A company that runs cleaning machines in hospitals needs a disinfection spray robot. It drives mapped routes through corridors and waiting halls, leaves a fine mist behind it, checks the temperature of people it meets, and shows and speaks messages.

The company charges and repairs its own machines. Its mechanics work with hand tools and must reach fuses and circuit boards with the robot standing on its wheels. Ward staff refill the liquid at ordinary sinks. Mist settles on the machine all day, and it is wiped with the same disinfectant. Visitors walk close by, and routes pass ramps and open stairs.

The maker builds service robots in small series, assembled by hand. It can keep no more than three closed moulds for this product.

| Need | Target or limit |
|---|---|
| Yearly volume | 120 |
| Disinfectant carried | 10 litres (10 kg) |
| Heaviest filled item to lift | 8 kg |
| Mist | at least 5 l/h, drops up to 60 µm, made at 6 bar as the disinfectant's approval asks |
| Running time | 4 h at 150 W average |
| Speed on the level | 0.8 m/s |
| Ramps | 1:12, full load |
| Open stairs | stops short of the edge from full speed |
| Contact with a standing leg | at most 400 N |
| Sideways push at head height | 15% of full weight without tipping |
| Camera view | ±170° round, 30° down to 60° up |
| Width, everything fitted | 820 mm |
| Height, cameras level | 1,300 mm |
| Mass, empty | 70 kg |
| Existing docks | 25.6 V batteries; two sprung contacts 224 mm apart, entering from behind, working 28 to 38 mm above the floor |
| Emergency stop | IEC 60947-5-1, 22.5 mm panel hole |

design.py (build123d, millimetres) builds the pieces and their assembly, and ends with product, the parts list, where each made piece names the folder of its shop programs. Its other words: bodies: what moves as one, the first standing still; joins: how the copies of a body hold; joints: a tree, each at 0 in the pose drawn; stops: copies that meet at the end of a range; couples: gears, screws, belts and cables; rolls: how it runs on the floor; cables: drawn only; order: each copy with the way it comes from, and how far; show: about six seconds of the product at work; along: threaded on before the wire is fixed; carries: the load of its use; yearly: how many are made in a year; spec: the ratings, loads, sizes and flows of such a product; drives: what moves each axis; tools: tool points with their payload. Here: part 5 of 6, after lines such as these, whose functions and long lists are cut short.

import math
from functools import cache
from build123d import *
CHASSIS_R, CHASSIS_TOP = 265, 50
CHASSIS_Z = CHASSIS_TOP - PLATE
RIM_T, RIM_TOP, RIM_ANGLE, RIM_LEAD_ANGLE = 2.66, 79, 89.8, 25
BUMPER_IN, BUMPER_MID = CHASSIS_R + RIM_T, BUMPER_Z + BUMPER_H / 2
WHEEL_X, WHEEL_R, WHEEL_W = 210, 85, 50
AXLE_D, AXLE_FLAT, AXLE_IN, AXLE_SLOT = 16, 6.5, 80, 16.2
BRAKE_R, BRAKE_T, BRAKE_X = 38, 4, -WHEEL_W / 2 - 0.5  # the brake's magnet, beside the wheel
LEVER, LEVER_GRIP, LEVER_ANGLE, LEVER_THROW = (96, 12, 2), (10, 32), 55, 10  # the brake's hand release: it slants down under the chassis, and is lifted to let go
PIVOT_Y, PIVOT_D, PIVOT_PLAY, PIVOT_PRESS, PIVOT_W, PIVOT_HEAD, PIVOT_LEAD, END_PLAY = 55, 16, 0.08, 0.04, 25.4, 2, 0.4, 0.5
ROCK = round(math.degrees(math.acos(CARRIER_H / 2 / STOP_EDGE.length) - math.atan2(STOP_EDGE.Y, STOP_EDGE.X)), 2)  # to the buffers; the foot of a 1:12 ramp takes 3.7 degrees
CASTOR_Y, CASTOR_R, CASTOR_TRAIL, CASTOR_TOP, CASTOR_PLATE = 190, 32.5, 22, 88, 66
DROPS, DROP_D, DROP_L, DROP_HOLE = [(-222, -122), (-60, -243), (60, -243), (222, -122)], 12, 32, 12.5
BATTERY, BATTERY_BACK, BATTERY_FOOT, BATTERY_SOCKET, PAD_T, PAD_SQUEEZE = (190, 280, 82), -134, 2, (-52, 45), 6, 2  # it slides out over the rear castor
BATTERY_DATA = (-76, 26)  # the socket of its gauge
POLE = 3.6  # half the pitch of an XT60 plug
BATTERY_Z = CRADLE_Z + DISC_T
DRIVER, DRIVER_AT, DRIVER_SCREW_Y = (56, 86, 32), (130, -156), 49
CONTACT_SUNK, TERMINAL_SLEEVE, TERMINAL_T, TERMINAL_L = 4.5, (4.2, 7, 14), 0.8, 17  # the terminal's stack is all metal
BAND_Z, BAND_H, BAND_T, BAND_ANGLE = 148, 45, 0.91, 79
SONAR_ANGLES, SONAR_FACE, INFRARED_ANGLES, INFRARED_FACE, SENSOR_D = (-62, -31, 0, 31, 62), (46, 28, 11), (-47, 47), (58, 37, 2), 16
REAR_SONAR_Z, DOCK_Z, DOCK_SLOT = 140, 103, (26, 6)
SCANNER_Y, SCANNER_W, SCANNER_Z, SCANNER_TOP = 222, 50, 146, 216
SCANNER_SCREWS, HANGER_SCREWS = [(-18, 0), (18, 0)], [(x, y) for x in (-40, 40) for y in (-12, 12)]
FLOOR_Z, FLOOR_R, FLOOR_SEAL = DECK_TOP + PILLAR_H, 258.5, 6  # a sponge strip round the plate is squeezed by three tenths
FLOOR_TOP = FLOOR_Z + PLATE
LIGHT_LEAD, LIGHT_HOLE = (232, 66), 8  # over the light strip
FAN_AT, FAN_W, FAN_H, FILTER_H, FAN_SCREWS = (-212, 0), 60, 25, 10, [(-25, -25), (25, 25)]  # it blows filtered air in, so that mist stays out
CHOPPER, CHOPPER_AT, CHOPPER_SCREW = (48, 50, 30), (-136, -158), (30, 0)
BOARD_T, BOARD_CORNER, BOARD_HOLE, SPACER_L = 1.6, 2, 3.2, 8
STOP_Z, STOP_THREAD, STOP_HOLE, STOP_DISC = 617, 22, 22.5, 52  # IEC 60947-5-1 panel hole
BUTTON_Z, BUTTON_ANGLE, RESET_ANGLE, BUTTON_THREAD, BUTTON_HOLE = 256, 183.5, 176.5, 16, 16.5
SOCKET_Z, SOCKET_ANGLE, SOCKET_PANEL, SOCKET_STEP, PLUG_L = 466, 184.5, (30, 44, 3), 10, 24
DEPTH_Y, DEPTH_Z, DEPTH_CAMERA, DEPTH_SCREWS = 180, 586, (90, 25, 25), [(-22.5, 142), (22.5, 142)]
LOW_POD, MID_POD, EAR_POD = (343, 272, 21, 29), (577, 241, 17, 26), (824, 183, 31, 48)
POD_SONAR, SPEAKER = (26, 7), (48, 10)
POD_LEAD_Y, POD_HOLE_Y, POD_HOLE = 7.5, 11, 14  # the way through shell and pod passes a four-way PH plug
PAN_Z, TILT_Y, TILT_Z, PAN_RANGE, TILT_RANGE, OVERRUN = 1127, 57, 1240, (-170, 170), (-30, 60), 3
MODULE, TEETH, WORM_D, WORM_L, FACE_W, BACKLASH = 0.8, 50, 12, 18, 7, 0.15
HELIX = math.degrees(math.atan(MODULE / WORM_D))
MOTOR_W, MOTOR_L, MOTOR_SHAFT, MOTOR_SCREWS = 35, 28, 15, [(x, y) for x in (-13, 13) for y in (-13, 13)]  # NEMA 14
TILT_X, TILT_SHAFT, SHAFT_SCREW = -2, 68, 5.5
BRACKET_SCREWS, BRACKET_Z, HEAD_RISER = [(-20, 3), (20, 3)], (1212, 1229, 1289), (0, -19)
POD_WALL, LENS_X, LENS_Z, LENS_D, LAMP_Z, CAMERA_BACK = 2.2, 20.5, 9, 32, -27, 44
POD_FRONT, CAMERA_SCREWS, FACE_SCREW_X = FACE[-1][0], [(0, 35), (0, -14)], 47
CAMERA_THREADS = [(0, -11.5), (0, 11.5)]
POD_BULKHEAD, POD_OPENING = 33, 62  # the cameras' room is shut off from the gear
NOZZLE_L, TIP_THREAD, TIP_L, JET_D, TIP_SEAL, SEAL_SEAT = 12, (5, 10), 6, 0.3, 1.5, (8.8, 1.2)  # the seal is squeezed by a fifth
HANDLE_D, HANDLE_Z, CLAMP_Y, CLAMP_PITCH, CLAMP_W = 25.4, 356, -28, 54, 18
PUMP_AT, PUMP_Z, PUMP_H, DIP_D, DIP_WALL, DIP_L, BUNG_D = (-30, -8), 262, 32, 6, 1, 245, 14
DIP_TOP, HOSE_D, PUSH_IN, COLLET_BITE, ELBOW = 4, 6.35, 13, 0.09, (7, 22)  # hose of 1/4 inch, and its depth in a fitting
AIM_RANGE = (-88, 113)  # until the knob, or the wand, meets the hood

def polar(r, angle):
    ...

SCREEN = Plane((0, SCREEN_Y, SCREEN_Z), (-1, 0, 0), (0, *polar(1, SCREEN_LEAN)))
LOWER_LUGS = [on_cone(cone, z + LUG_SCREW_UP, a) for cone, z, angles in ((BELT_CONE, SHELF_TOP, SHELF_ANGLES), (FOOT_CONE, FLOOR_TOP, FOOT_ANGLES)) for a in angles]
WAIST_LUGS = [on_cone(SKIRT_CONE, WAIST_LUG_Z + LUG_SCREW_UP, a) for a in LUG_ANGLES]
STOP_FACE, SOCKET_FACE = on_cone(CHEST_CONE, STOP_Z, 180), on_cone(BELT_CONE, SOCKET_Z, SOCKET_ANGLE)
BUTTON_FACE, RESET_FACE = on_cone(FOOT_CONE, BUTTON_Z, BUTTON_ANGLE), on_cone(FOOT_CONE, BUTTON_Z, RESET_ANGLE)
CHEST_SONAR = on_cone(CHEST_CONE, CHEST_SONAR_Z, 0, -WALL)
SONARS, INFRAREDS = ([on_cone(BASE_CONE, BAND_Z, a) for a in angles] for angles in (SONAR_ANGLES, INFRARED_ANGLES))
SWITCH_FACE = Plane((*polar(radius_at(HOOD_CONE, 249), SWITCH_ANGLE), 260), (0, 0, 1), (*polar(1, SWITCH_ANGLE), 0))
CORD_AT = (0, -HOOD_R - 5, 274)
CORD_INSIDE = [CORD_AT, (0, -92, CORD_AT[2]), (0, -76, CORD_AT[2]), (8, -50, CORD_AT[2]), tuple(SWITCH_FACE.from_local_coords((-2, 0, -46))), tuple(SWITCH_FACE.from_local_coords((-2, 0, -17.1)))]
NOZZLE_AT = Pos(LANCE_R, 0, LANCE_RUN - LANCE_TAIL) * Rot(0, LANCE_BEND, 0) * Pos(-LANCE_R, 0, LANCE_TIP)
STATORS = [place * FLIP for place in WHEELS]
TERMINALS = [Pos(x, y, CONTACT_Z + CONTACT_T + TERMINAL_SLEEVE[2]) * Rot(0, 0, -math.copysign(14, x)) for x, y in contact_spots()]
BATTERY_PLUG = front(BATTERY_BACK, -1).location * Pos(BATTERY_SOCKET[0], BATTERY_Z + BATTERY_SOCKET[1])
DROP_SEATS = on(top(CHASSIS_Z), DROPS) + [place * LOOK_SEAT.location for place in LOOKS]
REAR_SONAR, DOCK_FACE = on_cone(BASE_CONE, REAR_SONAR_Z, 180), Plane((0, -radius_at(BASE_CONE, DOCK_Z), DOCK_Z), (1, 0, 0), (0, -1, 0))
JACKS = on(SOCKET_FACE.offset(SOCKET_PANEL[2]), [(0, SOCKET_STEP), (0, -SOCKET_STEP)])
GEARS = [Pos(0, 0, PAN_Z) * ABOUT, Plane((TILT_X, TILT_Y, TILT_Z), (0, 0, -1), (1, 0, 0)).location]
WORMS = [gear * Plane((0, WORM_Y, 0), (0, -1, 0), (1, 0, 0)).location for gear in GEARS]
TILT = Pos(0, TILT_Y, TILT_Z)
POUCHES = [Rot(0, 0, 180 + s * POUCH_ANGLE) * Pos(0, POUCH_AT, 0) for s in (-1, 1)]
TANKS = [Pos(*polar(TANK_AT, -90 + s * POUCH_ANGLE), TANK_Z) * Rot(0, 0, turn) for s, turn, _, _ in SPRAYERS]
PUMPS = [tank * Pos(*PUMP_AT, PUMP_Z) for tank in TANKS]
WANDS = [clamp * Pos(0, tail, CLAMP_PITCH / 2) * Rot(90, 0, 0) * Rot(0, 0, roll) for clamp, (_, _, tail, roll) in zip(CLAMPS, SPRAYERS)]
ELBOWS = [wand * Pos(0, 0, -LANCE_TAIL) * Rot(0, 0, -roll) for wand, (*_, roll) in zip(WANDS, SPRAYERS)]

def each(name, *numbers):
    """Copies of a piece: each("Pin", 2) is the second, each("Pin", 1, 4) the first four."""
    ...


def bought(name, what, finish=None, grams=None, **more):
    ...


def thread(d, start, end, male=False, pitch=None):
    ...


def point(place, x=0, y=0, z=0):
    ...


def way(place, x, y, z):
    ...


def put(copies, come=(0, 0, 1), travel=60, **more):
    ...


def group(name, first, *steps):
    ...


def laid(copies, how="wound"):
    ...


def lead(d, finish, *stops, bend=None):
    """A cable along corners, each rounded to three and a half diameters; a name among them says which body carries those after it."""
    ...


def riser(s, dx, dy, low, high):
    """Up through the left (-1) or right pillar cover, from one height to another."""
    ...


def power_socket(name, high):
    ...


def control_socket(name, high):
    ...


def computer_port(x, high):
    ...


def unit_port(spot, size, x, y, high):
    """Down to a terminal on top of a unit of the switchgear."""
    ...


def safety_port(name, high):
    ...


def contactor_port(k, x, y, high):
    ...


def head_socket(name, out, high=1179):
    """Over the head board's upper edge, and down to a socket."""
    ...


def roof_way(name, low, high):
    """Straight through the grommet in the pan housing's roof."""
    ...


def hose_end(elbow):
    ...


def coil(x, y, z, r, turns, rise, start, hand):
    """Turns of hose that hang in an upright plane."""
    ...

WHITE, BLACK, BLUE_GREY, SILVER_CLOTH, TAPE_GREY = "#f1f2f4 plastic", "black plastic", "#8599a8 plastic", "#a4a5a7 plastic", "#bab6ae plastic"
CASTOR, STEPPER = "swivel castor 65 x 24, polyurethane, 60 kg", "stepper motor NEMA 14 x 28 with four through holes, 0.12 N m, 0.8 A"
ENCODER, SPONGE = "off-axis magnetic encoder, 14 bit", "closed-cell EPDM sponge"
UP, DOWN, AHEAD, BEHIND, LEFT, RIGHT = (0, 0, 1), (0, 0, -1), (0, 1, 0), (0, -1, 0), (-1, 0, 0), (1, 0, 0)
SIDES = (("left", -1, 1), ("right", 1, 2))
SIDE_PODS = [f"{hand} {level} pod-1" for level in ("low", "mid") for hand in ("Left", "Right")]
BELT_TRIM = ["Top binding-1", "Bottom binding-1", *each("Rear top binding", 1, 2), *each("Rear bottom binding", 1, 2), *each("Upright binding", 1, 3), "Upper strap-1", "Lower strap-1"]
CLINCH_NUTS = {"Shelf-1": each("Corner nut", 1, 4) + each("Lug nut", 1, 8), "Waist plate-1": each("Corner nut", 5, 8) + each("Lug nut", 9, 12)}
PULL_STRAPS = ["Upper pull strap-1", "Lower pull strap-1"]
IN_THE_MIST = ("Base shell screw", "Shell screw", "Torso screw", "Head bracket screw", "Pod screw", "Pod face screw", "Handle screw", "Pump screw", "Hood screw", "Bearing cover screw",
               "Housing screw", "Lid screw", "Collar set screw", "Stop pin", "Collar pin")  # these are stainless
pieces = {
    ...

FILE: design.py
    **bought("Bumper switch", "safety edge ribbon switch 14 x 4, closes at 2.5 N, normally open with an end resistor of 8k2", "yellow plastic", 60, material="rubber"),
    **bought("Laser scanner", "laser scanner 270 degrees, 10 m, 25 ms, 12 V 4 W, with two outputs that are on while a set field is clear", BLACK, 130, threads=[thread(3, (*spot, 0), (*spot, 6)) for spot in SCANNER_SCREWS]),
    **bought("Front ultrasonic sensor", "ultrasonic range sensor 46 x 28, RS-485, 12 V", "#a39fa1 plastic", 20),
    **bought("Rear ultrasonic sensor", "ultrasonic range sensor 26, RS-485, 12 V", WHITE, 15), **bought("Side ultrasonic sensor", "flat ultrasonic range sensor 26, RS-485, 12 V", "#9fa2a6 plastic", 10),
    **bought("Dock receiver", "infrared dock receiver, RS-485, 12 V", BLACK, 10), **bought("Light strip", "side-emitting LED strip 12 V 8 W, blue-white", "white plastic", 25),
    **bought("Computer", "fanless computer 24 V 35 W, with wireless module, amplifier and powered ports", "dark grey paint", 1700), **bought("Fan", "fan 60 x 25, 12 V 1.5 W", BLACK, 60),
    **bought("Depth camera", "depth camera 90 x 25 x 25, USB 5 V", "dark grey paint", 75, threads=[thread(3, (x, 0, 0), (x, 5, 0)) for x, _ in DEPTH_SCREWS]),
    **bought("Display", "touch display 11.6 inch, USB-C 12 V 8 W", "#2b3552 plastic", 620), **bought("Speaker", "speaker 48, 8 ohm 3 W", "#9fa2a6 plastic", 45),
    **bought("Emergency stop button", "emergency stop button 22 mm, mushroom 32, two normally closed contacts 24 V 2 A", "#d9262b plastic", 45, threads=[thread(STOP_THREAD, (0, 0, 0), (0, 0, -14), True, 1.5)]),
    **bought("Stop button nut", "panel nut M22 x 1.5", BLACK, 3, threads=[thread(STOP_THREAD, (0, 0, 0), (0, 0, 6), False, 1.5)]),
    **bought("Power button", "latching push button 16 mm, 24 V 2 A", WHITE, 12, threads=[thread(BUTTON_THREAD, (0, 0, 0), (0, 0, -12), True, 1)]),
    **bought("Reset button", "momentary push button 16 mm, 24 V 2 A", "#dcdad6 plastic", 10, threads=[thread(BUTTON_THREAD, (0, 0, 0), (0, 0, -12), True, 1)]),
    **bought("Panel nut", "panel nut M16 x 1", "nickel", 2, threads=[thread(BUTTON_THREAD, (0, 0, 0), (0, 0, 3), False, 1)]),
    **bought("Sprayer socket", "sealed barrel socket 5.5 x 2.1, IP67, 24 V 3 A", "nickel", 4, threads=[thread(8, (0, 0, 0), (0, 0, -8), True, 1)]), **bought("Socket nut", "ISO4035 M8x1"),
    **bought("Sprayer plug", "sealed barrel plug 5.5 x 2.1, IP67, 24 V 3 A", WHITE, 6), **bought("Chest ultrasonic sensor", "ultrasonic range sensor 52 x 22, RS-485, 12 V", "#26282c plastic", 18),
    **{name: {"bought": f"seam seal of {SPONGE}, T-section 8 x 4, cut to {length}", "finish": "#e6e7e9 plastic", "material": "foam"} for name, length in (("Base seal", 180), ("Body seal", 490), ("Torso seal", 410))},
    **bought("Floor seal", f"self-adhesive strip of {SPONGE} 6 x 6, cut to 1640", "#c9cacc foam", material="foam"),
    **bought("Waist seal", f"self-adhesive strip of {SPONGE} 6 x 4, cut to 580", "#c9cacc foam", material="foam"),
    **bought("Way plug", "push-in plug with a head, for a hole of 10", "white plastic", 0.7, material="silicone"),
    **bought("Shaft seal", "rotary shaft seal 20 x 28 x 4, with a stainless spring", "black rubber", 3, material="rubber FKM"), **bought("Lid seal", "ORING 23.5x2", material="rubber FKM"),
    **bought("Roof grommet", "split grommet 16 for three leads", "black rubber", 1, material="rubber EPDM"), **bought("Pod grommet", "split grommet 16 for a lead of 4", "black rubber", 1, material="rubber EPDM"),
    **bought("Worm key plug", "push-in plug for a hole of 4.5", "black rubber", 0.1, material="silicone"), **bought("Wheel key plug", "push-in plug for a hole of 5.5", "black rubber", 0.1, material="silicone"),
    **bought("Lug spacer", "aluminium spacer 4.3 x 8 x 6", "aluminium", 0.6, material="aluminium 6061-T6"),
    **bought("Stepper stator", STEPPER, "black paint", 105), **bought("Stepper rotor", STEPPER, "steel", 35),
    **{f"Main bearing {ring}": {"bought": "BEARING 6804", "finish": "stainless steel", "material": "stainless steel 420"} for ring in ("inner", "outer")},  # sealed on both sides
    **bought("Worm bearing inner", "BEARING 625"), **bought("Worm bearing outer", "BEARING 625"),
    **bought("Encoder ring", "magnet ring 20 x 30 x 4 of an " + ENCODER, "dark grey plastic", 8), **bought("Encoder head", "read head of an " + ENCODER + ", potted to IP67, with inductive home switch, 5 V", BLACK, 6),
    **bought("Thermal camera", "thermal camera module 160 x 120, 5 V", "#101114 plastic", 60, threads=[thread(2.5, (*spot, 0), (*spot, 6)) for spot in CAMERA_THREADS]),
    **bought("Visible camera", "network camera module 4 MP, powered over Ethernet", "#101114 plastic", 70, threads=[thread(2.5, (*spot, 0), (*spot, 6)) for spot in CAMERA_THREADS]),
    **bought("Alarm lamp", "LED 5", "#fff3dc plastic"), **bought("Antenna", "adhesive antenna 2.4 and 5 GHz", BLACK, 3), **bought("Buckle", "side-release buckle 40 with a ladder lock", BLACK, 22, material="acetal (POM)"),
    **bought("Pump", "diaphragm pump 24 V 5 W, PP and FKM, 0.05 l/min at 6 bar, with a safety valve at 8 bar, thermal cut-out, suppressor and push-in ports 6", BLACK, 260),
    **bought("Solenoid valve", "solenoid valve 24 V 1.5 W, PP and FKM, 10 bar, normally closed, stem 6 and push-in port 1/4 inch", "white plastic", 60),
    **bought("Hose elbow", "push-in elbow 1/4 inch, PP with FKM seals, 10 bar", "#9aa3aa plastic", 4, material="PP"), **bought("Cap vent", "weld-on vent membrane 12, PTFE on a PP backing", "white plastic", 0.1, material="PP"),
    **bought("Misting tip", "hollow-cone misting tip 0.3, M5, 3 l/h of 45 um drops at 6 bar", "stainless steel", 5, material="stainless steel 316",
             threads=[thread(TIP_THREAD[0], (0, 0, 0), (0, 0, -TIP_THREAD[1]), True)]), **bought("Tip seal", "ORING 5x1.5", material="rubber FKM"),
    **bought("Tank bung", "rubber bung 14 with bore 6", "black rubber", 2, material="rubber FKM"), **bought("Strainer", "suction strainer 12, 100 mesh, push-in 6", "white plastic", 3),
    **bought("Sprayer switch", "SWITCH rocker"), **bought("Cord grommet", "strain relief grommet 8", "black rubber", 1, material="rubber"),
    **bought("Thumb screw", "knurled thumb screw DIN 464 M5 x 45", "stainless steel", 20, threads=[thread(5, (0, 0, 0), (0, 0, -45), True)]),
    **bought("Thumb nut", "knurled cap nut M5, 18 x 26", "stainless steel", 45, material="stainless steel 303", threads=[thread(5, (0, 0, 0), (0, 0, 15))]),
    **bought("Board spacer", "hexagon spacer M3 x 8, stud and socket", "brass", 2, threads=[thread(3, (0, 0, 0), (0, 0, -5), True), thread(3, (0, 0, SPACER_L), (0, 0, SPACER_L - 6))]),
    **bought("Corner bracket", "corner bracket 20 x 20 for slot 6", "aluminium", 7), **bought("Slot nut", "slot nut M5 for slot 6, with a sprung ball that keeps its place", "zinc steel", 2, threads=[thread(5, (0, 0, 0), (0, 0, -3.4))]),
    **{name: {"bought": size, **({"finish": "stainless steel"} if name in IN_THE_MIST else {})} for size, names in {
        "ISO4762 M3x12": ["Pod screw"], "ISO4762 M3x25": ["Head bracket screw"], "ISO4762 M3x35": ["Stepper screw"], "ISO4762 M4x12": ["Pan axle screw"], "ISO4762 M5x12": ["Battery screw"],
        "ISO4762 M5x100": ["Neck screw"], "ISO4762 M6x12": ["Bridge screw"], "ISO4762 M6x16": ["Axle cap screw"], "ISO4762 M6x20": ["Rocker screw"], "ISO4762 M8x20": ["Pillar screw"],
        "ISO7380 M2.5x6": ["Camera screw"], "ISO7380 M2.5x10": ["Bearing cover screw"], "ISO7380 M3x6": ["Scanner screw", "Board screw", "Depth camera screw"], "ISO7380 M3x10": ["Lid screw"],
        "ISO7380 M4x8": ["Driver screw", "Hanger screw", "Base shell screw", "Computer screw", "Switchgear screw", "Depth bracket screw", "Head frame screw", "Foot lug screw"], "ISO7380 M4x10": ["Shelf lug screw", "Hood screw"],
        "ISO7380 M4x12": ["Insulator screw"], "ISO7380 M4x16": ["Waist lug screw"], "ISO7380 M4x40": ["Fan screw"], "ISO7380 M5x8": ["Castor screw", "Corner screw"],
        "ISO10642 M3x8": ["Shell screw"], "ISO10642 M4x10": ["Drop bracket screw"], "ISO10642 M4x25": ["Terminal screw"], "ISO10642 M6x16": ["Post screw"], "ISO10642 M5x12": ["Cradle screw"], "ISO10642 M5x20": ["Frame screw"],
        "ISO4026 M3x4": ["Worm set screw"], "ISO4026 M3x5": ["Collar set screw"], "ISO4026 M4x5": ["Wheel set screw"],
        "ISO10511 M4": ["Terminal nut"], "CLINCH M4": ["Lug nut", "Depth bracket nut"], "CLINCH M5": ["Corner nut"], "STUD M5x12": ["Cradle stud"], "INSERT M4x8": ["Tank insert"],
        "ISO2338 4x30": ["Rest pin"], "ISO2338 3x10": ["Stop pin", "Collar pin"], "DIN6799 4": ["Worm clip"], "TAPPING 2.9x9.5": ["Pod face screw", "Camera plate screw"], "TAPPING 2.9x13": ["Housing screw"],
        "TAPPING 3.5x13": ["Pump screw", "Handle screw"], "TAPPING 3.5x16": ["Pillar cover screw", "Torso screw"]}.items() for name in names},
}


def gear_output(k):
    """What turns with the output of the first (pan) or second (tilt) gear."""
    return [f"{name}-{k}" for name in ("Worm wheel", "Wheel set screw", "Stop collar", "Collar pin", "Collar set screw", "Encoder ring")] + each("Main bearing inner", 2 * k - 1, 2 * k)


def gear_input(k):
    return [("Pan worm-1", "Tilt worm-1")[k - 1]] + [f"{name}-{k}" for name in ("Stepper rotor", "Worm set screw", "Worm bearing inner", "Worm clip")]


bodies = {
    "base": ["Chassis-1", "Pan axle-1", *gear_output(1)],
    "rocker": ["Rocker plate-1", "Castor plate-1", *each("Castor screw", 1, 4), *each("Rocker screw", 1, 8), *each("Axle cap screw", 1, 8),
               *(copy for name in ("Wheel carrier", "Axle cap", "Hub stator", "Guide bush") for copy in each(name, 1, 2))],
    **{f"{hand} wheel": [f"Hub rotor-{k}", f"Tyre-{k}"] for hand, _, k in SIDES},
    **{f"{hand} brake lever": [f"Brake lever-{k}"] for hand, _, k in SIDES},
    "front castor": ["Castor fork-1"], "rear castor": ["Castor fork-2"], "front castor wheel": ["Castor wheel-1"], "rear castor wheel": ["Castor wheel-2"],
    "head": ["Pan gear case-1", "Tilt gear case-1", "Head frame-1", "Head board-1", "Lower pan housing-1", "Upper pan housing-1", "Head bracket-1", "Antenna-1",
             "Frame shim-1", "Roof seal-1", "Roof grommet-1", "Worm key plug-1", "Wheel key plug-1", "Shaft seal-1",
             *(copy for name in ("Gear lid", "Worm bearing outer", "Bearing cover", "Bearing cap", "Stepper stator", "Encoder head", "Housing screw", "Head bracket screw") for copy in each(name, 1, 2)),
             *(copy for name in ("Main bearing outer", "Bearing cover screw", "Head frame screw") for copy in each(name, 1, 4)),
             *each("Stepper screw", 1, 8), *each("Lid screw", 1, 8), *each("Stop pin", 1, 3), *each("Board spacer", 11, 13), *each("Board screw", 11, 13)],
    "pan rotor": gear_input(1), "tilt rotor": gear_input(2),
    "camera": ["Camera pod-1", "Pod grommet-1", "Tilt shaft-1", "Lid seal-1", "Pod face-1", "Pod hood-1", "Thermal camera-1", "Visible camera-1", "Camera plate-1", *gear_output(2), *each("Pod screw", 1, 4),
               *each("Pod face screw", 1, 2), *each("Camera plate screw", 1, 2), *each("Camera screw", 1, 4), *each("Alarm lamp", 1, 2)],
    **{f"{hand} wand": [f"{name}-{k}" for name in ("Wand tube", "Wand grip", "Lance", "Nozzle", "Tip seal", "Misting tip", "Hose elbow", "Thumb screw", "Thumb nut")]
       + [copy for name in ("Clamp jaw", "Clamp liner", "Wand end") for copy in each(name, 2 * k - 1, 2 * k)] for hand, _, k in SIDES},
}

# Screws into metal get medium thread lock; shell, base shell and hood screws have a nylon patch instead, since the liquid cracks ABS. The axle cap screws are tightened to 2 N m.
# Worms, shaft seals, pivots and castors are greased, and the tilt gear's lid lies on sealant. These are not drawn
joins = [
    *([f"Bumper rim-{k}", "Chassis-1", "weld"] for k in (1, 2)),  # stitch welds
    *([f"{name}-{k}", f"Bumper rim-{k}", "glue"] for name in ("Bumper switch", "Bumper") for k in (1, 2)),
    *(join for k in (1, 2) for join in ([f"Guide bush-{k}", f"Wheel carrier-{k}", "press"], [f"Pivot pin-{k}", f"Pivot post-{k}", "press"])),
    *([f"Rubber buffer-{k + 1}", f"Guide post-{k % 2 + 1}", "press"] for k in range(4)),
    ["Battery pad-1", "Battery cradle-1", "glue"], ["Light strip-1", "Floor plate-1", "glue"], ["Light diffuser-1", "Floor plate-1", "glue"],  # foam tape, which takes up the difference in expansion
    *([nut, plate, "press"] for plate, nuts in CLINCH_NUTS.items() for nut in nuts),
    ["Floor seal-1", "Floor plate-1", "glue"], *([plug, "Floor plate-1", "press"] for plug in each("Way plug", 1, 8)),
    ["Waist seal-1", "Front lower shell-1", "glue"], ["Waist seal-2", "Rear lower shell-1", "glue"], ["Collar seal-1", "Collar-1", "glue"],

    *([nut, "Depth bracket-1", "press"] for nut in each("Depth bracket nut", 1, 2)), *([stud, "Battery cradle-1", "press"] for stud in each("Cradle stud", 1, 2)),
    *([f"Riser grommet-{k}", plate, "snap"] for k, plate in enumerate(["Deck-1"] * 2 + ["Floor plate-1"] * 2 + ["Neck plate-1"], 1)),
    *([copy, "Shelf-1", "snap"] for copy in ["Centre grommet-1", *each("Shelf grommet", 1, 4)]), ["Centre grommet-2", "Waist plate-1", "snap"], ["Light grommet-1", "Floor plate-1", "press"],
    # The band, its panes, the waist rings, the sensors, the speakers and the display stick on foam tape, and are cut free with a thread to change them
    *([copy, "Front base shell-1", "glue"] for copy in ["Sensor band-1", *each("Front ultrasonic sensor", 1, 5), *each("Infrared pane", 1, 2)]),
    *([copy, "Rear base shell-1", "glue"] for copy in ("Rear ultrasonic sensor-1", "Dock receiver-1")),
    *([copy, "Front lower shell-1", "glue"] for copy in ["Front window-1", *SIDE_PODS, *each("Body seal", 1, 2)]),
    *([copy, "Front window-1", "glue"] for copy in ("Eye pane-1", "Chest ultrasonic sensor-1")),
    *([f"{name} seal-{k}", f"Front {name.lower()} shell-1", "glue"] for name in ("Base", "Torso") for k in (1, 2)),
    *([f"Rest pin-{k + 1}", f"Frame post-{k % 4 + 1}", "press"] for k in range(8)),
    ["Socket panel-1", "Rear lower shell-1", "glue"],
    *([f"Side ultrasonic sensor-{k + 1}", pod, "glue"] for k, pod in enumerate(SIDE_PODS)),
    *([f"{name}-1", "Front torso shell-1", "glue"] for name in ("Front left boss", "Front right boss", "Screen bezel", "Left ear", "Right ear", "Waist ring")),
    *([copy, "Rear torso shell-1", "glue"] for copy in ("Rear left boss-1", "Rear right boss-1", "Left ear back-1", "Right ear back-1", "Waist ring-2")),
    ["Display-1", "Screen bezel-1", "glue"], ["Speaker-1", "Left ear-1", "glue"], ["Speaker-2", "Right ear-1", "glue"],
    ["Battery plug-1", "Battery-1", "press"], *([f"Sprayer plug-{k}", f"Sprayer socket-{k}", "press"] for k in (1, 2)),  # plugs are held by their contact springs
    ["Main bearing inner-1", "Pan axle-1", "glue"], ["Main bearing inner-3", "Tilt shaft-1", "glue"],  # retaining compound, as in the worm bearings; the rings in the lids slide off with them
    *([f"Main bearing outer-{k + 1}", seat, "press"] for k, seat in enumerate(["Pan gear case-1", "Gear lid-1", "Tilt gear case-1", "Gear lid-2"])),
    *([f"Stop pin-{k}", f"Gear lid-{min(k, 2)}", "press"] for k in (1, 2, 3)),
    *(join for k, axis in ((1, "Pan"), (2, "Tilt")) for join in (
        [f"Worm bearing inner-{k}", f"{axis} worm-1", "glue"], [f"Worm clip-{k}", f"{axis} worm-1", "snap"],
        [f"Collar pin-{k}", f"Stop collar-{k}", "press"], [f"Encoder ring-{k}", f"Stop collar-{k}", "glue"], [f"Alarm lamp-{k}", "Pod face-1", "glue"])),
    ["Roof seal-1", "Upper pan housing-1", "glue"], ["Roof grommet-1", "Head frame-1", "snap"], ["Pod grommet-1", "Camera pod-1", "snap"],
    ["Shaft seal-1", "Tilt gear case-1", "press"], ["Worm key plug-1", "Tilt gear case-1", "press"], ["Wheel key plug-1", "Tilt gear case-1", "press"], ["Antenna-1", "Head bracket-1", "glue"], ["Pod hood-1", "Camera pod-1", "glue"],
    *([copy, "Belt-1", "sew"] for copy in [*BELT_TRIM, *PULL_STRAPS, "Left pouch-1", "Right pouch-1", *each("Pouch floor", 1, 2), *each("Seam tape", 1, 4)]),
    ["Buckle loop-1", "Upper strap-1", "sew"], ["Buckle loop-2", "Lower strap-1", "sew"], ["Strap hem-1", "Lower pull strap-1", "sew"],
    # The pull straps draw the belt tight round the cone, and its ends lap if they must: 50 N in the two carry both full sprayers
    ["Belt-1", "Front lower shell-1", "rests"], ["Belt-1", "Rear lower shell-1", "rests"],
    *(join for hand, _, k in SIDES for join in (
        [f"Pouch floor-{k}", f"{hand.title()} pouch-1", "sew"], [f"{hand.title()} pouch binding-1", f"{hand.title()} pouch-1", "sew"], [f"Tank-{k}", f"Pouch floor-{k}", "rests"],
        *([copy, f"{hand.title()} pouch-1", "sew"] for copy in [f"Pouch hem-{k}", *each("Seam tape", 2 * k - 1, 2 * k)]),
        [f"Filler neck-{k}", f"Tank-{k}", "weld"], [f"Tank bung-{k}", f"Tank-{k}", "press"], [f"Tank bung-{k}", f"Dip tube-{k}", "press"], [f"Cap vent-{k}", f"Filler cap-{k}", "weld"],
        [f"Solenoid valve-{k}", f"Pump-{k}", "press"], [f"Dip tube-{k}", f"Pump-{k}", "press"],  # push-in ports, which hold by a toothed collet and seal by an O-ring
        [f"Strainer-{k}", f"Dip tube-{k}", "press"], [f"Hose elbow-{k}", f"Lance-{k}", "press"],  # likewise
        [f"Sprayer switch-{k}", f"Sprayer hood-{k}", "glue"],  # it snaps in by its own clips, on a bead of sealant
        [f"Cord grommet-{k}", f"Sprayer hood-{k}", "snap"], [f"Wand grip-{k}", f"Wand tube-{k}", "glue"], [f"Nozzle-{k}", f"Lance-{k}", "glue"], [f"Wand grip-{k}", f"Clamp liner-{2 * k}", "clamp"],
        *(join for n in range(3 * k - 2, 3 * k + 1) for join in ([f"Tank post-{n}", f"Tank-{k}", "weld"], [f"Tank insert-{n}", f"Tank post-{n}", "press"])),
        *([end, other, "glue"] for end in each("Wand end", 2 * k - 1, 2 * k) for other in (f"Wand tube-{k}", f"Lance-{k}")),
        *([liner, f"Clamp jaw-{2 * k}", "clamp"] for liner in each("Clamp liner", 2 * k - 1, 2 * k)))),
]


def hinge(name, on_body, moves, spot, axis, **more):
    return {"name": name, "type": "hinge", "on": on_body, "moves": moves, "at": spot, "axis": axis, **more}


joints = [
    hinge("suspension", "base", "rocker", (0, PIVOT_Y, WHEEL_R), RIGHT, range=(-ROCK, ROCK)),
    *(hinge(f"{hand} wheel", "rocker", f"{hand} wheel", (s * WHEEL_X, 0, WHEEL_R), LEFT) for hand, s, _ in SIDES),
    *(hinge(f"{hand} brake release", "rocker", f"{hand} brake lever", point(STATORS[k - 1], BRAKE_X - BRAKE_T / 2), way(STATORS[k - 1], 1, 0, 0), range=(0, LEVER_THROW),
            holds_by=[f"Brake lever-{k}", f"Hub stator-{k}"]) for hand, _, k in SIDES),
    *(hinge(f"{end} castor swivel", body, f"{end} castor", (0, s * CASTOR_Y, CASTOR_TOP - 9), UP) for end, body, s in (("front", "rocker", 1), ("rear", "base", -1))),
    *(hinge(f"{end} castor wheel", f"{end} castor", f"{end} castor wheel", (0, s * CASTOR_Y - CASTOR_TRAIL, CASTOR_R), LEFT) for end, s in (("front", 1), ("rear", -1))),
    hinge("head pan", "base", "head", (0, 0, PAN_Z), UP, range=PAN_RANGE),
    hinge("head tilt", "head", "camera", (0, TILT_Y, TILT_Z), RIGHT, range=TILT_RANGE),
    *(hinge(name, "head", name, point(place), way(place, 0, 0, 1)) for name, place in zip(("pan rotor", "tilt rotor"), WORMS)),
    *(hinge(f"{hand} wand aim", "base", f"{hand} wand", point(TANKS[k - 1], 0, CLAMP_Y, HANDLE_Z), way(TANKS[k - 1], 0, s, 0), range=sorted(s * a for a in AIM_RANGE),
            holds_by=[f"Clamp liner-{2 * k - 1}", f"Sprayer handle-{k}"]) for hand, s, k in SIDES),
]

# Supply rails, and what each feeds:
#   Pack, 25.6 V, 40 A: battery -> two 5.5 mm wires -> power board, 30 A fuse. The charging contacts feed it through a 7.5 A fuse and a diode (4 mm wires).
#     The battery's gauge reports charge, current and temperature by RS-485, and the controller measures the volts of the dock and of the drive rail.
#   Stop circuit, 25.6 V, 2 A: power button -> safety controller. It feeds the six floor sensors, and reads them, both contacts of the stop button, both bumper switches,
#     the scanner's two field outputs, both wheel encoders, the brake levers' switches, the reset button and the contactors' mirror contacts.
#     After a reset it closes the first contactor, then the precharge relay, which charges the rail through 10 ohm, and 0.3 s later the second contactor; the relay opens again.
#     A rail that rises before its turn shows a stuck relay, and the controller doesn't start. Then RUN enables both drivers, and BRAKE lifts both wheel brakes (0.3 A each).
#     The stop button, a bumper or a floor sensor drops all of these at once, with no software and no bus: from 0.8 m/s with full tanks the robot stands after 241 mm, 60 ms of delay included.
#     Over 0.1 m/s it may only run ahead, and only while the scanner's field, 600 ahead of the bumper and 760 wide, is clear; any more speed than that is a stop too.
#     So it reverses, turns on the spot, docks and passes close things at 0.1 m/s; the bumper's rib closes the switch at a touch, and the hollow behind it gives way while the robot stops.
#     Nothing restarts when the button is let go: it takes a reset, and the controller, which reads RUN, then waits for a new start on the screen.
#     While a bumper is pressed or a floor sensor sees an edge, a reset gives RUN only to creep away from it.
#     With the stop button down, holding the reset button gives BRAKE alone, to push the robot. Without power, each brake's lever lets it go, and blocks RUN until it is set back.
#   Drive rail, 25.6 V, 30 A: two contactors in series (5.5 mm wires) -> both motor drivers (6 mm leads). The brake chopper holds it under 31 V.
#     Each driver reaches its hub motor's phases, Hall sensors, encoder, brake and lever switch by one 7 mm lead, and the safety controller by one lead for RUN, BRAKE, encoder, lever switch and RS-485.
#   Head rail, 25.6 V, 1.5 A: from the drive rail through a 2 A fuse and over the controller board to the head board, so that a stop cuts the head too.
#     Head board -> pan and tilt steppers (0.8 A a phase; the worms lock, so there are no brakes), and both encoders with their home switches (5 V).
#   Sprayer rails, 25.6 V, 0.3 A each: from the drive rail through a fuse and a transistor to the rear sockets; two-core cords -> rocker switch -> pump -> solenoid valve.
#     A shunt in each return shows the controller when a pump runs dry.
#   Logic rail, 25.6 V, 5 A: the power button holds the logic relay in; it feeds the computer, and the controller board with its 12 V (2 A) and 5 V (1 A) converters.
#     Computer -> scanner, depth camera, display, speakers, antenna, and the cameras with their alarm lamps (power over Ethernet).
#     Controller -> ultrasonic sensors and dock receiver (12 V and RS-485), fan, light strip, and the head board and the safety controller (RS-485).
# On each board, two sockets take the same plug only if they have the same rail on the same pins; the safety controller's plugs are coded.
# Each cable is drawn as one line, without its cores, its plugs, the ties that hold it to the posts every 100 mm, and the 300 mm of slack that lets a shell come off
CORD, GREY, RED, HOSE = "black rubber", "grey plastic", "red plastic", "#93b4c2 plastic"
DRIVER_PORT = [(DRIVER_AT[0] + x, DRIVER_AT[1] + 30, CHASSIS_TOP + DRIVER[2]) for x in (-16, 0, 16)]


def mirrored(s, *spots):
    return [(s * x, y, z) for x, y, z in spots]


def raised(spot, z):
    return [spot, (*spot[:2], z)]


cables = [
    *(lead(5.5, colour, *(point(BATTERY_PLUG, x + s * POLE, 0, z) for x, z in ((0, -8), (0, 40 + s * POLE), (-63 - 2 * s * POLE, 40 + s * POLE))), *riser(-1, -8 + 0.8 * s, 4 + 3 * s, 140, 330 + 4 * s),
           *((x, y + s * POLE, z) for x, y, z in power_socket("battery", 330 + 4 * s))) for s, colour in ((1, RED), (-1, CORD))),
    *(cable for hand, s, k in SIDES for cable in (
        lead(7, CORD, "rocker", (s * (WHEEL_X - AXLE_IN), 0, WHEEL_R), (s * 107, 0, WHEEL_R), "base", *mirrored(s, (108, -62, 108), *raised(DRIVER_PORT[0], 112)[::-1])),
        lead(6, RED, *mirrored(s, *raised(DRIVER_PORT[1], 152)), *riser(s, -1, -11, 152, 300), *power_socket(f"{hand} driver", 300)),
        lead(4, GREY, *mirrored(s, *raised(DRIVER_PORT[2], 128), (130, -72, 128)), *riser(s, 8, -8, 128, 342), *safety_port(f"{hand} driver", 342)),
        lead(3, GREY, *(point(DROP_SEATS[3 + k], z=DROP_L + out) for out in (0, 9)), *mirrored(s, (168, 100, 160), (156, 20, 150)), *riser(s, *((8, 9) if s > 0 else (11, 0)), 150, 332), *safety_port(f"{hand} drop", 332)),
        lead(3, GREY, *mirrored(s, (DROPS[3][0], DROPS[3][1] - 5, 72), (218, -142, 72), (188, -172, 90), (102, -232, 90), (82, DROPS[2][1], 72), (DROPS[2][0] + 5, DROPS[2][1], 72))),
        lead(4, RED if s > 0 else CORD, point(TERMINALS[k - 1], 0, TERMINAL_L, 2.5), *riser(s, -10, -7, point(TERMINALS[k - 1], z=2.5)[2], 280), *([(92, -92, 280)] if s > 0 else []),
             *power_socket("charge plus" if s > 0 else "charge minus", 280)),
        lead(2.5, GREY, (s * (LOW_POD[1] - POD_SONAR[1]), POD_LEAD_Y, LOW_POD[0]), (s * 244, POD_LEAD_Y, LOW_POD[0]), *([(0, -32, 352)] if s < 0 else []), *control_socket(f"{hand} low pod", 352 if s < 0 else 310)),
        lead(2.5, GREY, (s * (MID_POD[1] - POD_SONAR[1]), POD_LEAD_Y, MID_POD[0]), *raised((s * 185, POD_LEAD_Y, MID_POD[0]), 410), *([(0, -32, 410)] if s < 0 else []), *control_socket(f"{hand} mid pod", 370)),
        lead(3, CORD, (s * (EAR_POD[1] - SPEAKER[1]), POD_LEAD_Y, EAR_POD[0]), *raised((s * 22, POD_LEAD_Y, EAR_POD[0]), 380), *computer_port(s * 34, 380)),
        lead(3.2, RED, point(JACKS[k - 1], z=-13), *raised((-20 + 10 * k, -168, point(JACKS[k - 1])[2]), 400), *power_socket(f"sprayer {k}", 330)))),
    *(lead(3, GREY, *((*polar(259, 90 - angle), BAND_Z - down) for angle, down in ((a + 1.8, 0), (a + 5, 0), ((a + b) / 2, 22 if abs(a + b) > 90 else 0), (b - 5, 0), (b - 1.8, 0))), bend=200)
      for a, b in zip(SONAR_ANGLES, SONAR_ANGLES[1:])),
    lead(2.5, GREY, point(CHEST_SONAR.location, z=-15), point(CHEST_SONAR.location, z=-25), (48, 186, 606), (82, 150, 606), (82, 150, 400), *control_socket("chest sensor", 330)),
    lead(3, GREY, point(SONARS[3].location, z=-15), (100.5, 168, BAND_Z), (100.5, 20, BAND_Z), *riser(1, -11, 4, BAND_Z, 290), *control_socket("front sensors", 290)),
    lead(3, GREY, point(DOCK_FACE.location, 0, 8, -10), point(REAR_SONAR.location, 0, -SENSOR_D / 2, -9)),
    lead(3, GREY, point(REAR_SONAR.location, z=-15), (0, -222, REAR_SONAR_Z), (-104, -200, 165), (-104, -40, 165), *riser(-1, 7, 6, 165, 360), (-90, -20, 360), (90, -20, 360), *control_socket("rear sensors", 360)),
    lead(5, CORD, (0, SCANNER_Y - SCANNER_W / 2, 162), (0, 172, 162), (100.5, 172, 162), (100.5, 20, 162), *riser(1, -1, 11, 162, 330), *computer_port(48, 330)),
    lead(3, GREY, (10, SCANNER_Y - SCANNER_W / 2, 155), (10, 178, 155), (100.5, 178, 155), (100.5, 20, 155), *riser(1, 4, -3, 155, 350), *safety_port("scanner", 350)),
    lead(3, GREY, (*polar(BUMPER_IN, RIM_LEAD_ANGLE), BUMPER_MID), *raised((*polar(236, RIM_LEAD_ANGLE), BUMPER_MID), 138), (150, 84, 138), (140, 20, 138), *riser(1, -2, 1, 138, 320), *safety_port("front bumper", 320)),
    lead(3, GREY, (*polar(BUMPER_IN, -RIM_LEAD_ANGLE), BUMPER_MID), (*polar(236, -RIM_LEAD_ANGLE), BUMPER_MID), *raised((174, -94, BUMPER_MID), 140), (125, -80, 140), *riser(1, 9, 3, 140, 310),
         *safety_port("rear bumper", 310)),
    lead(3, GREY, *((s * (DROPS[2][0] - 5), DROPS[2][1], 72) for s in (-1, 1))),
    lead(3, GREY, *raised((*DROPS[0], CHASSIS_Z + DROP_L), 140), (-205, -102, 140), (-168, -98, 140), (-133, -75, 140), *riser(-1, 1, -1, 140, 318), *safety_port("rear drops", 318)),
    lead(3, GREY, *((BATTERY_DATA[0], y, BATTERY_Z + BATTERY_DATA[1]) for y in (BATTERY_BACK, -166)), (-107, -166, 121), (-107, -7, 121), *riser(-1, 1, 11, 121, 384), *control_socket("battery", 384)),
    lead(5, RED, point(STOP_FACE.location, z=-36.5), *raised(point(STOP_FACE.location, z=-62), 400), *safety_port("stop", 340)),
    lead(4, RED, *power_socket("safety", 336)[::-1], *safety_port("supply", 336)),
    lead(4, GREY, *safety_port("controller", 326)[::-1], *control_socket("safety", 326)),
    *(lead(3, RED, *safety_port(f"contactor {k}", 304)[::-1], *contactor_port(k, 0, 20, 304)) for k in (1, 2)),
    *(lead(5.5, RED, *((x, y + s * POLE, z) for x, y, z in power_socket("contactors", 312 - 4 * s)[::-1]), *contactor_port(k, -9 * s, -18, 312 - 4 * s)) for k, s in ((1, 1), (2, -1))),
    lead(5.5, RED, *contactor_port(1, 0, -4, 298)[::-1], *contactor_port(2, 0, -4, 298)),
    lead(2.5, RED, *power_socket("precharge", 292)[::-1], *contactor_port(2, -6, -8, 292)),
    lead(5, RED, *power_socket("chopper", 285)[::-1], *unit_port(CHOPPER_AT, CHOPPER, 0, 0, 285)),
    lead(4, GREY, *power_socket("signals", 348)[::-1], *control_socket("signals", 348)),
    lead(3, RED, point(BUTTON_FACE.location, z=-25), point(BUTTON_FACE.location, z=-42), (10, -215, 290), *power_socket("button", 290)),
    lead(3, RED, point(RESET_FACE.location, z=-25), point(RESET_FACE.location, z=-46), (22, -212, 354), *safety_port("reset", 354)),
    lead(5, RED, *power_socket("computer", 315)[::-1], (-30, 100, 315), *computer_port(-70, 315)),
    lead(6, RED, *power_socket("controller", 292)[::-1], *control_socket("power", 292)),
    lead(4, GREY, *control_socket("computer", 305)[::-1], *computer_port(58, 305)),
    lead(2.5, RED, *((x, FAN_AT[1], FLOOR_TOP + FILTER_H + 16) for x in (FAN_AT[0] + FAN_W / 2, -165)), (-160, -78, 322), (140, -78, 322), *control_socket("fan", 322)),
    lead(2.5, RED, *raised((*LIGHT_LEAD, FLOOR_Z), 282), (246, -20, 282), *control_socket("light", 282)),
    lead(4, CORD, (DEPTH_CAMERA[0] / 2, DEPTH_Y + 12, DEPTH_Z), (70, DEPTH_Y + 12, DEPTH_Z), (70, 150, 520), (70, 150, 410), *computer_port(68, 350)),
    lead(5, CORD, point(SCREEN.location, 0, -30, -20), *raised(point(SCREEN.location, 0, -30, -104), 365), *computer_port(16, 365)),
    # Through the pan axle; the long free run below it takes the twist
    lead(4, GREY, *control_socket("head", 390)[::-1], (3, 2, 390), (3, 2, 760), "head", (3, 2, 1179), *head_socket("supply", 21)),
    lead(1.8, CORD, *computer_port(0, 400)[::-1], (-3.5, 2, 400), (-3.5, 2, 760), "head", (-3.5, 2, 1166), *roof_way("antenna", 1178, 1215), (-4, HEAD_RISER[1] - 6.75, BRACKET_Z[1] + 8)),
    lead(4, CORD, *computer_port(-16, 350)[::-1], (0, -3.3, 350), (0, -3.3, 760), "head", (0, -3.3, 1165), *roof_way("camera", 1181, 1208), (14, -38, 1207), (44, -47, 1201), (47, -18, 1206), (20, -14, 1208), (-12, -42, 1203),
         (-46, -38, 1204), (-42, 10, 1202), (-24, 26, 1216), "camera", (-24, TILT_Y + 12, 1219), point(TILT, -LENS_X, POD_BULKHEAD - 15, LENS_Z), point(TILT, -LENS_X, CAMERA_BACK, LENS_Z), bend=13),
    lead(3, RED, "head", *raised((-44, 14, PAN_Z + MOTOR_W / 2), 1179), (-20, 8, 1179), *head_socket("pan motor", 17)),
    lead(3, RED, "head", (TILT_X + MOTOR_W / 2, 16.5, 1179), *head_socket("tilt motor", 17)),
    lead(2.5, GREY, "head", point(GEARS[0], -8, 25.5, 28), *raised(point(GEARS[0], -21, 25.5, 28), 1179), *head_socket("pan encoder", 14)),
    lead(2.5, GREY, "head", point(GEARS[1], 8, 25.5, 27), point(GEARS[1], 26, 25.5, 27), (31, 22, 1203), (31, -15.5, 1203), *roof_way("encoder", 1179, 1203)[::-1], *head_socket("tilt encoder", 13)),
    lead(2, GREY, "camera", point(TILT, LENS_X, 58, LENS_Z + 14), point(TILT, LENS_X, 58, 38), point(TILT, 0, 58, 46), point(TILT, -LENS_X, 58, 38), point(TILT, -LENS_X, 58, LENS_Z + 14)),
    *(lead(1.6, RED, "camera", point(TILT, x, POD_FRONT - 11, LAMP_Z), point(TILT, x, y, LAMP_Z), point(TILT, -LENS_X, y, -20), point(TILT, -LENS_X, y, LENS_Z - 14)) for x, y in ((-6, 60), (6, 54))),
    # Sprayers: the cords hang in loops from the rear sockets, and the hoses are coiled
    lead(3.2, CORD, point(JACKS[1], z=PLUG_L), (-22, -292, 458), (-30, -292, 425), (-50, -288, 375), (-115, -280, 312), (-165, -270, 335), (-215, -255, 318), (-200, -268, 285), (-150, -292, 322),
         (-120, -300, 345), (-118, -312, 312), (-158, -335, 325), *(point(TANKS[0], *spot) for spot in ((0, -128, 60), (0, -126, CORD_AT[2]), *CORD_INSIDE)), bend=40),
    lead(3.2, CORD, point(JACKS[0], z=PLUG_L), (-20, -302, 478), (-34, -300, 440), (5, -292, 385), (90, -280, 346), (150, -290, 366), (186, -312, 362), (170, -335, 335), (140, -335, 352),
         *(point(TANKS[1], *spot) for spot in ((0, -130, 20), (0, -126, CORD_AT[2]), *CORD_INSIDE)), bend=40),
    *(lead(3.2, CORD, *(point(tank, *spot) for spot in run)) for tank in TANKS for run in (
        [point(SWITCH_FACE.location, 3, 0, -17.1), point(SWITCH_FACE.location, 3, 0, -30), (70, -22, PUMP_Z + 16), (70, PUMP_AT[1], PUMP_Z + 16), (PUMP_AT[0] + 78, PUMP_AT[1], PUMP_Z + 16)],
        [(PUMP_AT[0], PUMP_AT[1] + 19, 284), (PUMP_AT[0], 24, 284), (PUMP_AT[0] - 31, 24, 284), (PUMP_AT[0] - 31, PUMP_AT[1] + 10, 284)])),
    lead(HOSE_D, HOSE, point(PUMPS[0], PUSH_IN - 54, 0, 8), point(PUMPS[0], -76, 0, 8), point(PUMPS[0], -110, 0, 8), (-372, -270, 665), (-366, -190, 610), *coil(-290, -140, 618, 44, 2.25, 8, 200, 1), (-262, -140, 722),
         "left wand", *hose_end(ELBOWS[0]), bend=44),
    lead(HOSE_D, HOSE, point(PUMPS[1], PUSH_IN - 54, 0, 8), point(PUMPS[1], -102, 0, 8), (108, -228, 625), *coil(84, -256, 528, 46, 2.5, -8, 150, 1), (128, -262, 600), (128, -222, 680), (190, -160, 722),
         "right wand", *hose_end(ELBOWS[1]), bend=46),
]


def gear_steps(k, case):
    """The worm, its bearing and the lower main bearing go into a gear case."""
    gear, shaft = GEARS[k - 1], gear_input(k)[0]
    return [group(f"gear case {k}", case, put([f"Main bearing inner-{2 * k - 1}", f"Main bearing outer-{2 * k - 1}"], way(gear, 0, 0, 1), 30),
                  put([f"Worm bearing inner-{k}", f"Worm bearing outer-{k}"], way(gear, -1, 0, 0), 10), put(shaft, way(gear, 1, 0, 0), 90), put(f"Worm clip-{k}", way(gear, 0, 1, 0), 12),
                  *(put(copies, way(gear, -1, 0, 0), 12) for copies in (f"Bearing cover-{k}", f"Bearing cap-{k}", each("Bearing cover screw", 2 * k - 1, 2 * k))))]


def wheel_steps(k):
    """The wheel, the lid and the encoder go onto the shaft."""
    gear = GEARS[k - 1]
    out = way(gear, 0, 0, 1)
    return [put(f"Worm wheel-{k}", out, 50, lead=math.pi * MODULE * TEETH / math.tan(math.radians(HELIX)), at=point(gear)), put(f"Wheel set screw-{k}", way(gear, 0, 1, 0), 25),
            group(f"lid {k}", f"Gear lid-{k}", put([f"Main bearing inner-{2 * k}", f"Main bearing outer-{2 * k}"], way(gear, 0, 0, -1), 12), put(each("Stop pin", k, 2 * k - 1), out, 10)),
            put(f"@lid {k}", out, 30), put(each("Lid screw", 4 * k - 3, 4 * k - 2), out, 15),
            group(f"collar {k}", f"Stop collar-{k}", put(f"Collar pin-{k}", way(gear, 0, 1, 0), 10), put(f"Encoder ring-{k}", out, 10), *([put("Lid seal-1", way(gear, 0, 0, -1), 10)] if k == 2 else [])),
            put(f"@collar {k}", out, 25), put(f"Collar set screw-{k}", way(gear, 1, 0, 0), 12), put(f"Encoder head-{k}", out, 20), put(each("Lid screw", 4 * k - 1, 4 * k), out, 20)]


def motor_steps(k):
    back = way(GEARS[k - 1], 1, 0, 0)
    return [put([f"Stepper stator-{k}", f"Stepper rotor-{k}"], back, 90), put(each("Stepper screw", 4 * k - 3, 4 * k), back, 90), put(f"Worm set screw-{k}", way(GEARS[k - 1], 0, -1, 0), 20)]


def bulkhead_steps(k, plate, *fittings):
    first = 4 * k - 3
    return [group(f"bulkhead {k}", plate, put(CLINCH_NUTS[plate], DOWN, 10), put(f"Centre grommet-{k}", UP, 10), *fittings),
            put(each("Rest pin", first, first + 3), AHEAD, 35), put(f"@bulkhead {k}", UP, 600),
            put(each("Slot nut", first, first + 3), UP, 600), put(each("Corner bracket", first, first + 3), UP, 30), put(each("Corner screw", first, first + 3), UP, 25),
            put(each("Corner screw", first + 8, first + 9), LEFT, 25), put(each("Corner screw", first + 10, first + 11), RIGHT, 25)]


def shell_screws(lugs, first, way):
    return [put(f"Shell screw-{k}", tuple(face.z_dir), 15) for k, face in enumerate(lugs, first) if way * face.origin.Y > 0]


def sprayer_steps(hand, k):
    tank, wand = TANKS[k - 1], WANDS[k - 1]
    tip, tail, across, back = way(wand, 0, 0, 1), way(wand, 0, 0, -1), way(tank, 1, 0, 0), way(tank, -1, 0, 0)
    return [group(f"{hand} pump", f"Pump-{k}", put(f"Solenoid valve-{k}", back, 20), put(f"Dip tube-{k}", DOWN, 20), put(f"Tank bung-{k}", DOWN, 250), put(f"Strainer-{k}", DOWN, 20)),
            group(f"{hand} hood", f"Sprayer hood-{k}", put(f"Sprayer handle-{k}"), put(each("Handle screw", 2 * k - 1, 2 * k), DOWN, 120),
                  put(f"@{hand} pump", DOWN, 120), put(each("Pump screw", 2 * k - 1, 2 * k), DOWN, 100),
                  put(f"Sprayer switch-{k}", way(tank * SWITCH_FACE.location, 0, 0, 1), 25), put(f"Cord grommet-{k}", way(tank, 0, -1, 0), 10)),
            group(f"{hand} cap", f"Filler cap-{k}", put(f"Cap vent-{k}", DOWN, 25), put(f"Cap gasket-{k}", DOWN, 25)),
            group(f"{hand} wand", f"Wand tube-{k}", put(f"Wand grip-{k}", tail, 160), put(f"Wand end-{2 * k - 1}", tail, 25), put(f"Wand end-{2 * k}", tip, 25), put(f"Lance-{k}", tip, 340),
                  *(put(f"{name}-{k}", way(wand * NOZZLE_AT, 0, 0, 1), 20) for name in ("Nozzle", "Tip seal", "Misting tip")), put(f"Hose elbow-{k}", tail, 20), laid(f"Clamp liner-{2 * k}")),
            group(f"{hand} sprayer", f"Tank-{k}", put([f"Filler neck-{k}", *each("Tank post", 3 * k - 2, 3 * k)], UP, 20), put(each("Tank insert", 3 * k - 2, 3 * k), UP, 12),
                  put(f"@{hand} hood", UP, 320), put(each("Hood screw", 3 * k - 2, 3 * k), UP, 40), put(f"@{hand} cap", UP, 30), laid(f"Clamp liner-{2 * k - 1}"),
                  put(f"Clamp jaw-{2 * k - 1}", across, 30), put(f"@{hand} wand", back, 40), put(f"Clamp jaw-{2 * k}", back, 30), put(f"Thumb screw-{k}", across, 50), put(f"Thumb nut-{k}", back, 20)),
            put(f"@{hand} sprayer", UP, 220)]


order = [
    {"put": ["Chassis-1"]}, put("Bumper rim-1", AHEAD), put("Bumper rim-2", BEHIND),
    *(step for k in (1, 2) for step in (
        group(f"contact {k}", f"Contact insulator-{k}", put(f"Charging contact-{k}", DOWN, 10), put(f"Terminal screw-{k}", DOWN, 30), put(f"Terminal sleeve-{k}", UP, 25)), put(f"@contact {k}", DOWN, 30),
        put(f"Ring terminal-{k}", UP, 15), put(f"Terminal nut-{k}", UP, 15),
        group(f"castor {k}", ("Rocker plate-1", "Castor bridge-1")[k - 1], put([f"Castor plate-{k}", f"Castor fork-{k}", f"Castor wheel-{k}"], DOWN), put(each("Castor screw", 4 * k - 3, 4 * k), DOWN, 90)),
        group(f"pivot {k}", f"Pivot post-{k}", put(f"Pivot pin-{k}", (RIGHT, LEFT)[k - 1], 80)),
        group(f"carrier {k}", f"Wheel carrier-{k}", put(f"Guide bush-{k}", (RIGHT, LEFT)[k - 1], 50), put(f"@pivot {k}", (RIGHT, LEFT)[k - 1], 55)),
        group(f"guide {k}", f"Guide post-{k}", put(f"Rubber buffer-{k + 2}", DOWN, 80)),
        put(f"Rubber buffer-{k}", UP, 15), put(f"@carrier {k}", UP, 100), put(f"@guide {k}", UP, 80))),
    put(each("Deck post", 1, 4)), put(each("Post screw", 1, 8), DOWN, 25), put("@castor 1", UP, 110), put(each("Rocker screw", 1, 8), UP, 25), put("@castor 2", UP, 100), put(each("Bridge screw", 1, 4), UP, 20),
    put(each("Insulator screw", 1, 4), DOWN, 20), put(each("Drop sensor", 1, 4), DOWN, 40), put(each("Drop sensor nut", 1, 4), UP, 30),
    *(step for k in (1, 2) for step in (put([f"{name}-{k}" for name in ("Hub stator", "Hub rotor", "Tyre", "Brake lever")], DOWN, 140), put(f"Axle cap-{k}", DOWN, 45), put(each("Axle cap screw", 4 * k - 3, 4 * k), DOWN, 55))),
    group("cradle", "Battery cradle-1", put(each("Cradle stud", 1, 2), UP, 15), put(each("Cradle post", 1, 2), DOWN, 15), put("Battery pad-1", BEHIND, 10)),
    put(each("Cradle post", 3, 4)), put("@cradle"), put(each("Cradle screw", 1, 4), DOWN, 20),
    put("Battery-1", BEHIND, 420), put(each("Battery screw", 1, 2), UP, 20), put("Battery plug-1", BEHIND, 20),
    put(each("Motor driver", 1, 2)), put(each("Driver screw", 1, 4), UP, 15),
    group("scanner", "Hanger-1", put("Laser scanner-1"), put(each("Scanner screw", 1, 2), DOWN, 10)),
    *(group(f"look {k}", f"Drop bracket-{k}", put(f"Drop sensor-{4 + k}", way(seat, 0, 0, -1), 40), put(f"Drop sensor nut-{4 + k}", way(seat, 0, 0, 1), 35)) for k, seat in enumerate(DROP_SEATS[4:], 1)),
    group("deck", "Deck-1", put(each("Riser grommet", 1, 2), UP, 12), put(each("Slot pillar", 1, 4)), put(each("Pillar screw", 1, 4), DOWN, 25), put("@scanner", DOWN), put(each("Hanger screw", 1, 4), DOWN, 15),
          put("@look 1", DOWN), put("@look 2", DOWN), put(each("Drop bracket screw", 1, 4), UP, 15)),
    put("@deck"), put(each("Post screw", 9, 16), UP, 25),
    put("Bumper switch-1", AHEAD), put("Bumper switch-2", BEHIND), put("Bumper-1", AHEAD, 120), put("Bumper-2", BEHIND, 120),
    group("rear base", "Rear base shell-1", put("Dock receiver-1", AHEAD, 20), put("Rear ultrasonic sensor-1", tuple(REAR_SONAR.z_dir), 25)),
    group("front base", "Front base shell-1", put("Sensor band-1", AHEAD), put(each("Base seal", 1, 2), BEHIND, 20),
          *(put(copy, tuple(face.z_dir), 25) for copy, face in zip(each("Front ultrasonic sensor", 1, 5) + each("Infrared pane", 1, 2), SONARS + INFRAREDS))),
    group("floor", "Floor plate-1", put(["Light grommet-1", *each("Riser grommet", 3, 4)], UP, 12), put(each("Frame post", 1, 4)), put(each("Frame screw", 1, 4), DOWN, 25),
          put(each("Pillar cover", 1, 2), DOWN), put(each("Pillar cover screw", 1, 4), UP, 20), put(["Light strip-1", "Light diffuser-1"], DOWN), laid("Floor seal-1")),
    put("@floor"), put(each("Pillar screw", 5, 8), UP, 25), put("@front base", AHEAD, 280), put("@rear base", BEHIND, 280), put(each("Base shell screw", 1, 8), UP, 60),
    put(each("Way plug", 1, 8), UP, 10), put(each("Foot lug", 1, 5)), put(each("Foot lug screw", 1, 5), UP, 15),
    put(["Computer-1", "Air filter-1", "Safety controller-1", "Brake chopper-1", *each("Contactor", 1, 2)]), put("Fan-1"), put(each("Computer screw", 1, 4) + each("Fan screw", 1, 2) + each("Switchgear screw", 1, 8), UP, 65),
    put(each("Board spacer", 1, 10), UP, 15), put(["Power board-1", "Controller board-1"]), put(each("Board screw", 1, 10), UP, 15),
    *bulkhead_steps(1, "Shelf-1", put(each("Shelf grommet", 1, 4), UP, 10)), put(each("Shell lug", 1, 8)), put(each("Shelf lug screw", 1, 8), UP, 20),
    group("depth", "Depth bracket-1", put(each("Depth bracket nut", 1, 2), DOWN, 10), put("Depth camera-1", AHEAD), put(each("Depth camera screw", 1, 2), BEHIND, 10)),
    *bulkhead_steps(2, "Waist plate-1", put("@depth", DOWN), put(each("Depth bracket screw", 1, 2), UP, 15)),
    group("sockets", "Socket panel-1", put(each("Sprayer socket", 1, 2), tuple(SOCKET_FACE.z_dir), 20), put(each("Socket nut", 1, 2), tuple(-SOCKET_FACE.z_dir), 20)),
    group("front lower", "Front lower shell-1", put("Front window-1", BEHIND), put("Eye pane-1", BEHIND), put("Chest ultrasonic sensor-1", tuple(CHEST_SONAR.z_dir), 25), put(each("Body seal", 1, 2), BEHIND, 20),
          put("Waist seal-1", UP, 10),
          *(step for hand, s, k in SIDES for step in (put([f"{hand.title()} low pod-1", f"{hand.title()} mid pod-1"], (s, 0, 0), 40), put([f"Side ultrasonic sensor-{k}", f"Side ultrasonic sensor-{k + 2}"], (s, 0, 0), 20)))),
    group("rear lower", "Rear lower shell-1", put("Stop disc-1", tuple(STOP_FACE.z_dir), 10), put("Emergency stop button-1", tuple(STOP_FACE.z_dir), 50), put("Stop button nut-1", tuple(-STOP_FACE.z_dir), 45),
          put("Power button-1", tuple(BUTTON_FACE.z_dir), 35), put("Reset button-1", tuple(RESET_FACE.z_dir), 35),
          put("Panel nut-1", tuple(-BUTTON_FACE.z_dir), 30), put("Panel nut-2", tuple(-RESET_FACE.z_dir), 30), put("@sockets", tuple(SOCKET_FACE.z_dir), 25), put("Waist seal-2", UP, 10)),
    put(each("Lug spacer", 1, 4), UP, 10), put(each("Shell lug", 9, 12)), put(each("Waist lug screw", 1, 4), UP, 20), put("@front lower", AHEAD, 280), *shell_screws(LOWER_LUGS, 1, 1),
    put("Neck plate-1"), put("Riser grommet-5", UP, 12), put(each("Frame screw", 5, 8), UP, 25), group("neck collar", "Collar-1", put("Collar seal-1", DOWN, 20)), put("@neck collar"),
    *gear_steps(1, "Pan gear case-1"), *gear_steps(2, "Tilt gear case-1"),
    group("tilt gear", "@gear case 2", put("Tilt shaft-1", RIGHT, 80), put("Shaft seal-1", LEFT, 25), *wheel_steps(2)),
    group("head top", "Head frame-1", put(each("Board spacer", 11, 13), RIGHT, 12), put("Head board-1", RIGHT, 20), put(each("Board screw", 11, 13), RIGHT, 12), put("Upper pan housing-1"),
          put(["Roof seal-1", "Roof grommet-1"], UP, 10), put("@tilt gear"), *motor_steps(2), put("Worm key plug-1", BEHIND, 8), put("Wheel key plug-1", AHEAD, 8)),
    group("pod", "Camera pod-1", put("Pod grommet-1", AHEAD, 25)),
    group("cameras", "Camera plate-1", put(["Thermal camera-1", "Visible camera-1"], AHEAD, 10), put(each("Camera screw", 1, 4), BEHIND, 10)),
    group("camera face", "Pod face-1", put(each("Alarm lamp", 1, 2), BEHIND, 45), put("@cameras", BEHIND, 45), put(each("Camera plate screw", 1, 2), BEHIND, 15)),
    group("bracket", "Head bracket-1", put("Antenna-1", DOWN, 80)),
    group("head", "Neck-1", put("Pan axle-1"), put(each("Pan axle screw", 1, 4), DOWN, 90), put("@gear case 1"), *wheel_steps(1), *motor_steps(1), put("@head top", UP, 70),
          put(each("Head frame screw", 3, 4), RIGHT, 50), put("Frame shim-1", DOWN, 15), put(each("Head frame screw", 1, 2), LEFT, 50), put("Lower pan housing-1", DOWN, 130), put(each("Housing screw", 1, 2), DOWN),
          put("@pod", UP, 100), put(each("Pod screw", 1, 2), LEFT, 25), put(each("Pod screw", 3, 4), RIGHT, 25), put("@camera face", AHEAD, 30), put("Pod face screw-1", LEFT, 15),
          put("Pod face screw-2", RIGHT, 15), put("Pod hood-1"), put("@bracket", UP, 120), put(each("Head bracket screw", 1, 2), UP, 50)),
    put("@head"), put(each("Neck screw", 1, 4), DOWN, 110),
    group("front torso", "Front torso shell-1", put(["Front left boss-1", "Front right boss-1"], BEHIND), put("Screen bezel-1", BEHIND), put("Display-1", tuple(SCREEN.z_dir), 40),
          put(each("Torso seal", 1, 2), BEHIND, 20), *(put(copy, (s, 0, 0), 40) for hand, s, k in SIDES for copy in (f"{hand.title()} ear-1", f"Speaker-{k}"))),
    group("rear torso", "Rear torso shell-1", put(["Rear left boss-1", "Rear right boss-1"], AHEAD, 100), put("Left ear back-1", LEFT, 40), put("Right ear back-1", RIGHT, 40)),
    put("@front torso", AHEAD, 200), put("@rear torso", BEHIND, 200), put(each("Torso screw", 1, 2), BEHIND, 100),
    *(step for s in (1, -1) for step in shell_screws(WAIST_LUGS, len(LOWER_LUGS) + 1, s)), put("Waist ring-1", AHEAD), put("Waist ring-2", BEHIND),

    # The rear lower shell goes on last: six screws open it again, to the fuses, the boards, the switchgear and the filter
    put("@rear lower", BEHIND, 280), *shell_screws(LOWER_LUGS, 1, -1),
    # Belt, bindings, straps and pouches are sewn together on the bench, and buckled on as one; each buckle's two halves are drawn as one piece
    laid("Belt-1", "tied"), *(laid(copy, "tied") for copy in BELT_TRIM),
    *(step for k in (1, 2) for step in (group(f"buckle {k}", f"Buckle-{k}", laid([f"Buckle loop-{k}", PULL_STRAPS[k - 1]], "threaded")), put(f"@buckle {k}", BEHIND))), put("Strap hem-1", BEHIND, 10),
    *(step for hand, _, k in SIDES for step in (
        group(f"{hand} pouch", f"{hand.title()} pouch-1", put(f"Pouch floor-{k}", DOWN), laid([f"{hand.title()} pouch binding-1", f"Pouch hem-{k}"]), laid(each("Seam tape", 2 * k - 1, 2 * k), "tied")),
        put(f"@{hand} pouch", way(POUCHES[k - 1], 0, 1, 0)), *sprayer_steps(hand, k))),
    put(each("Sprayer plug", 1, 2), tuple(SOCKET_FACE.z_dir), 20),
]
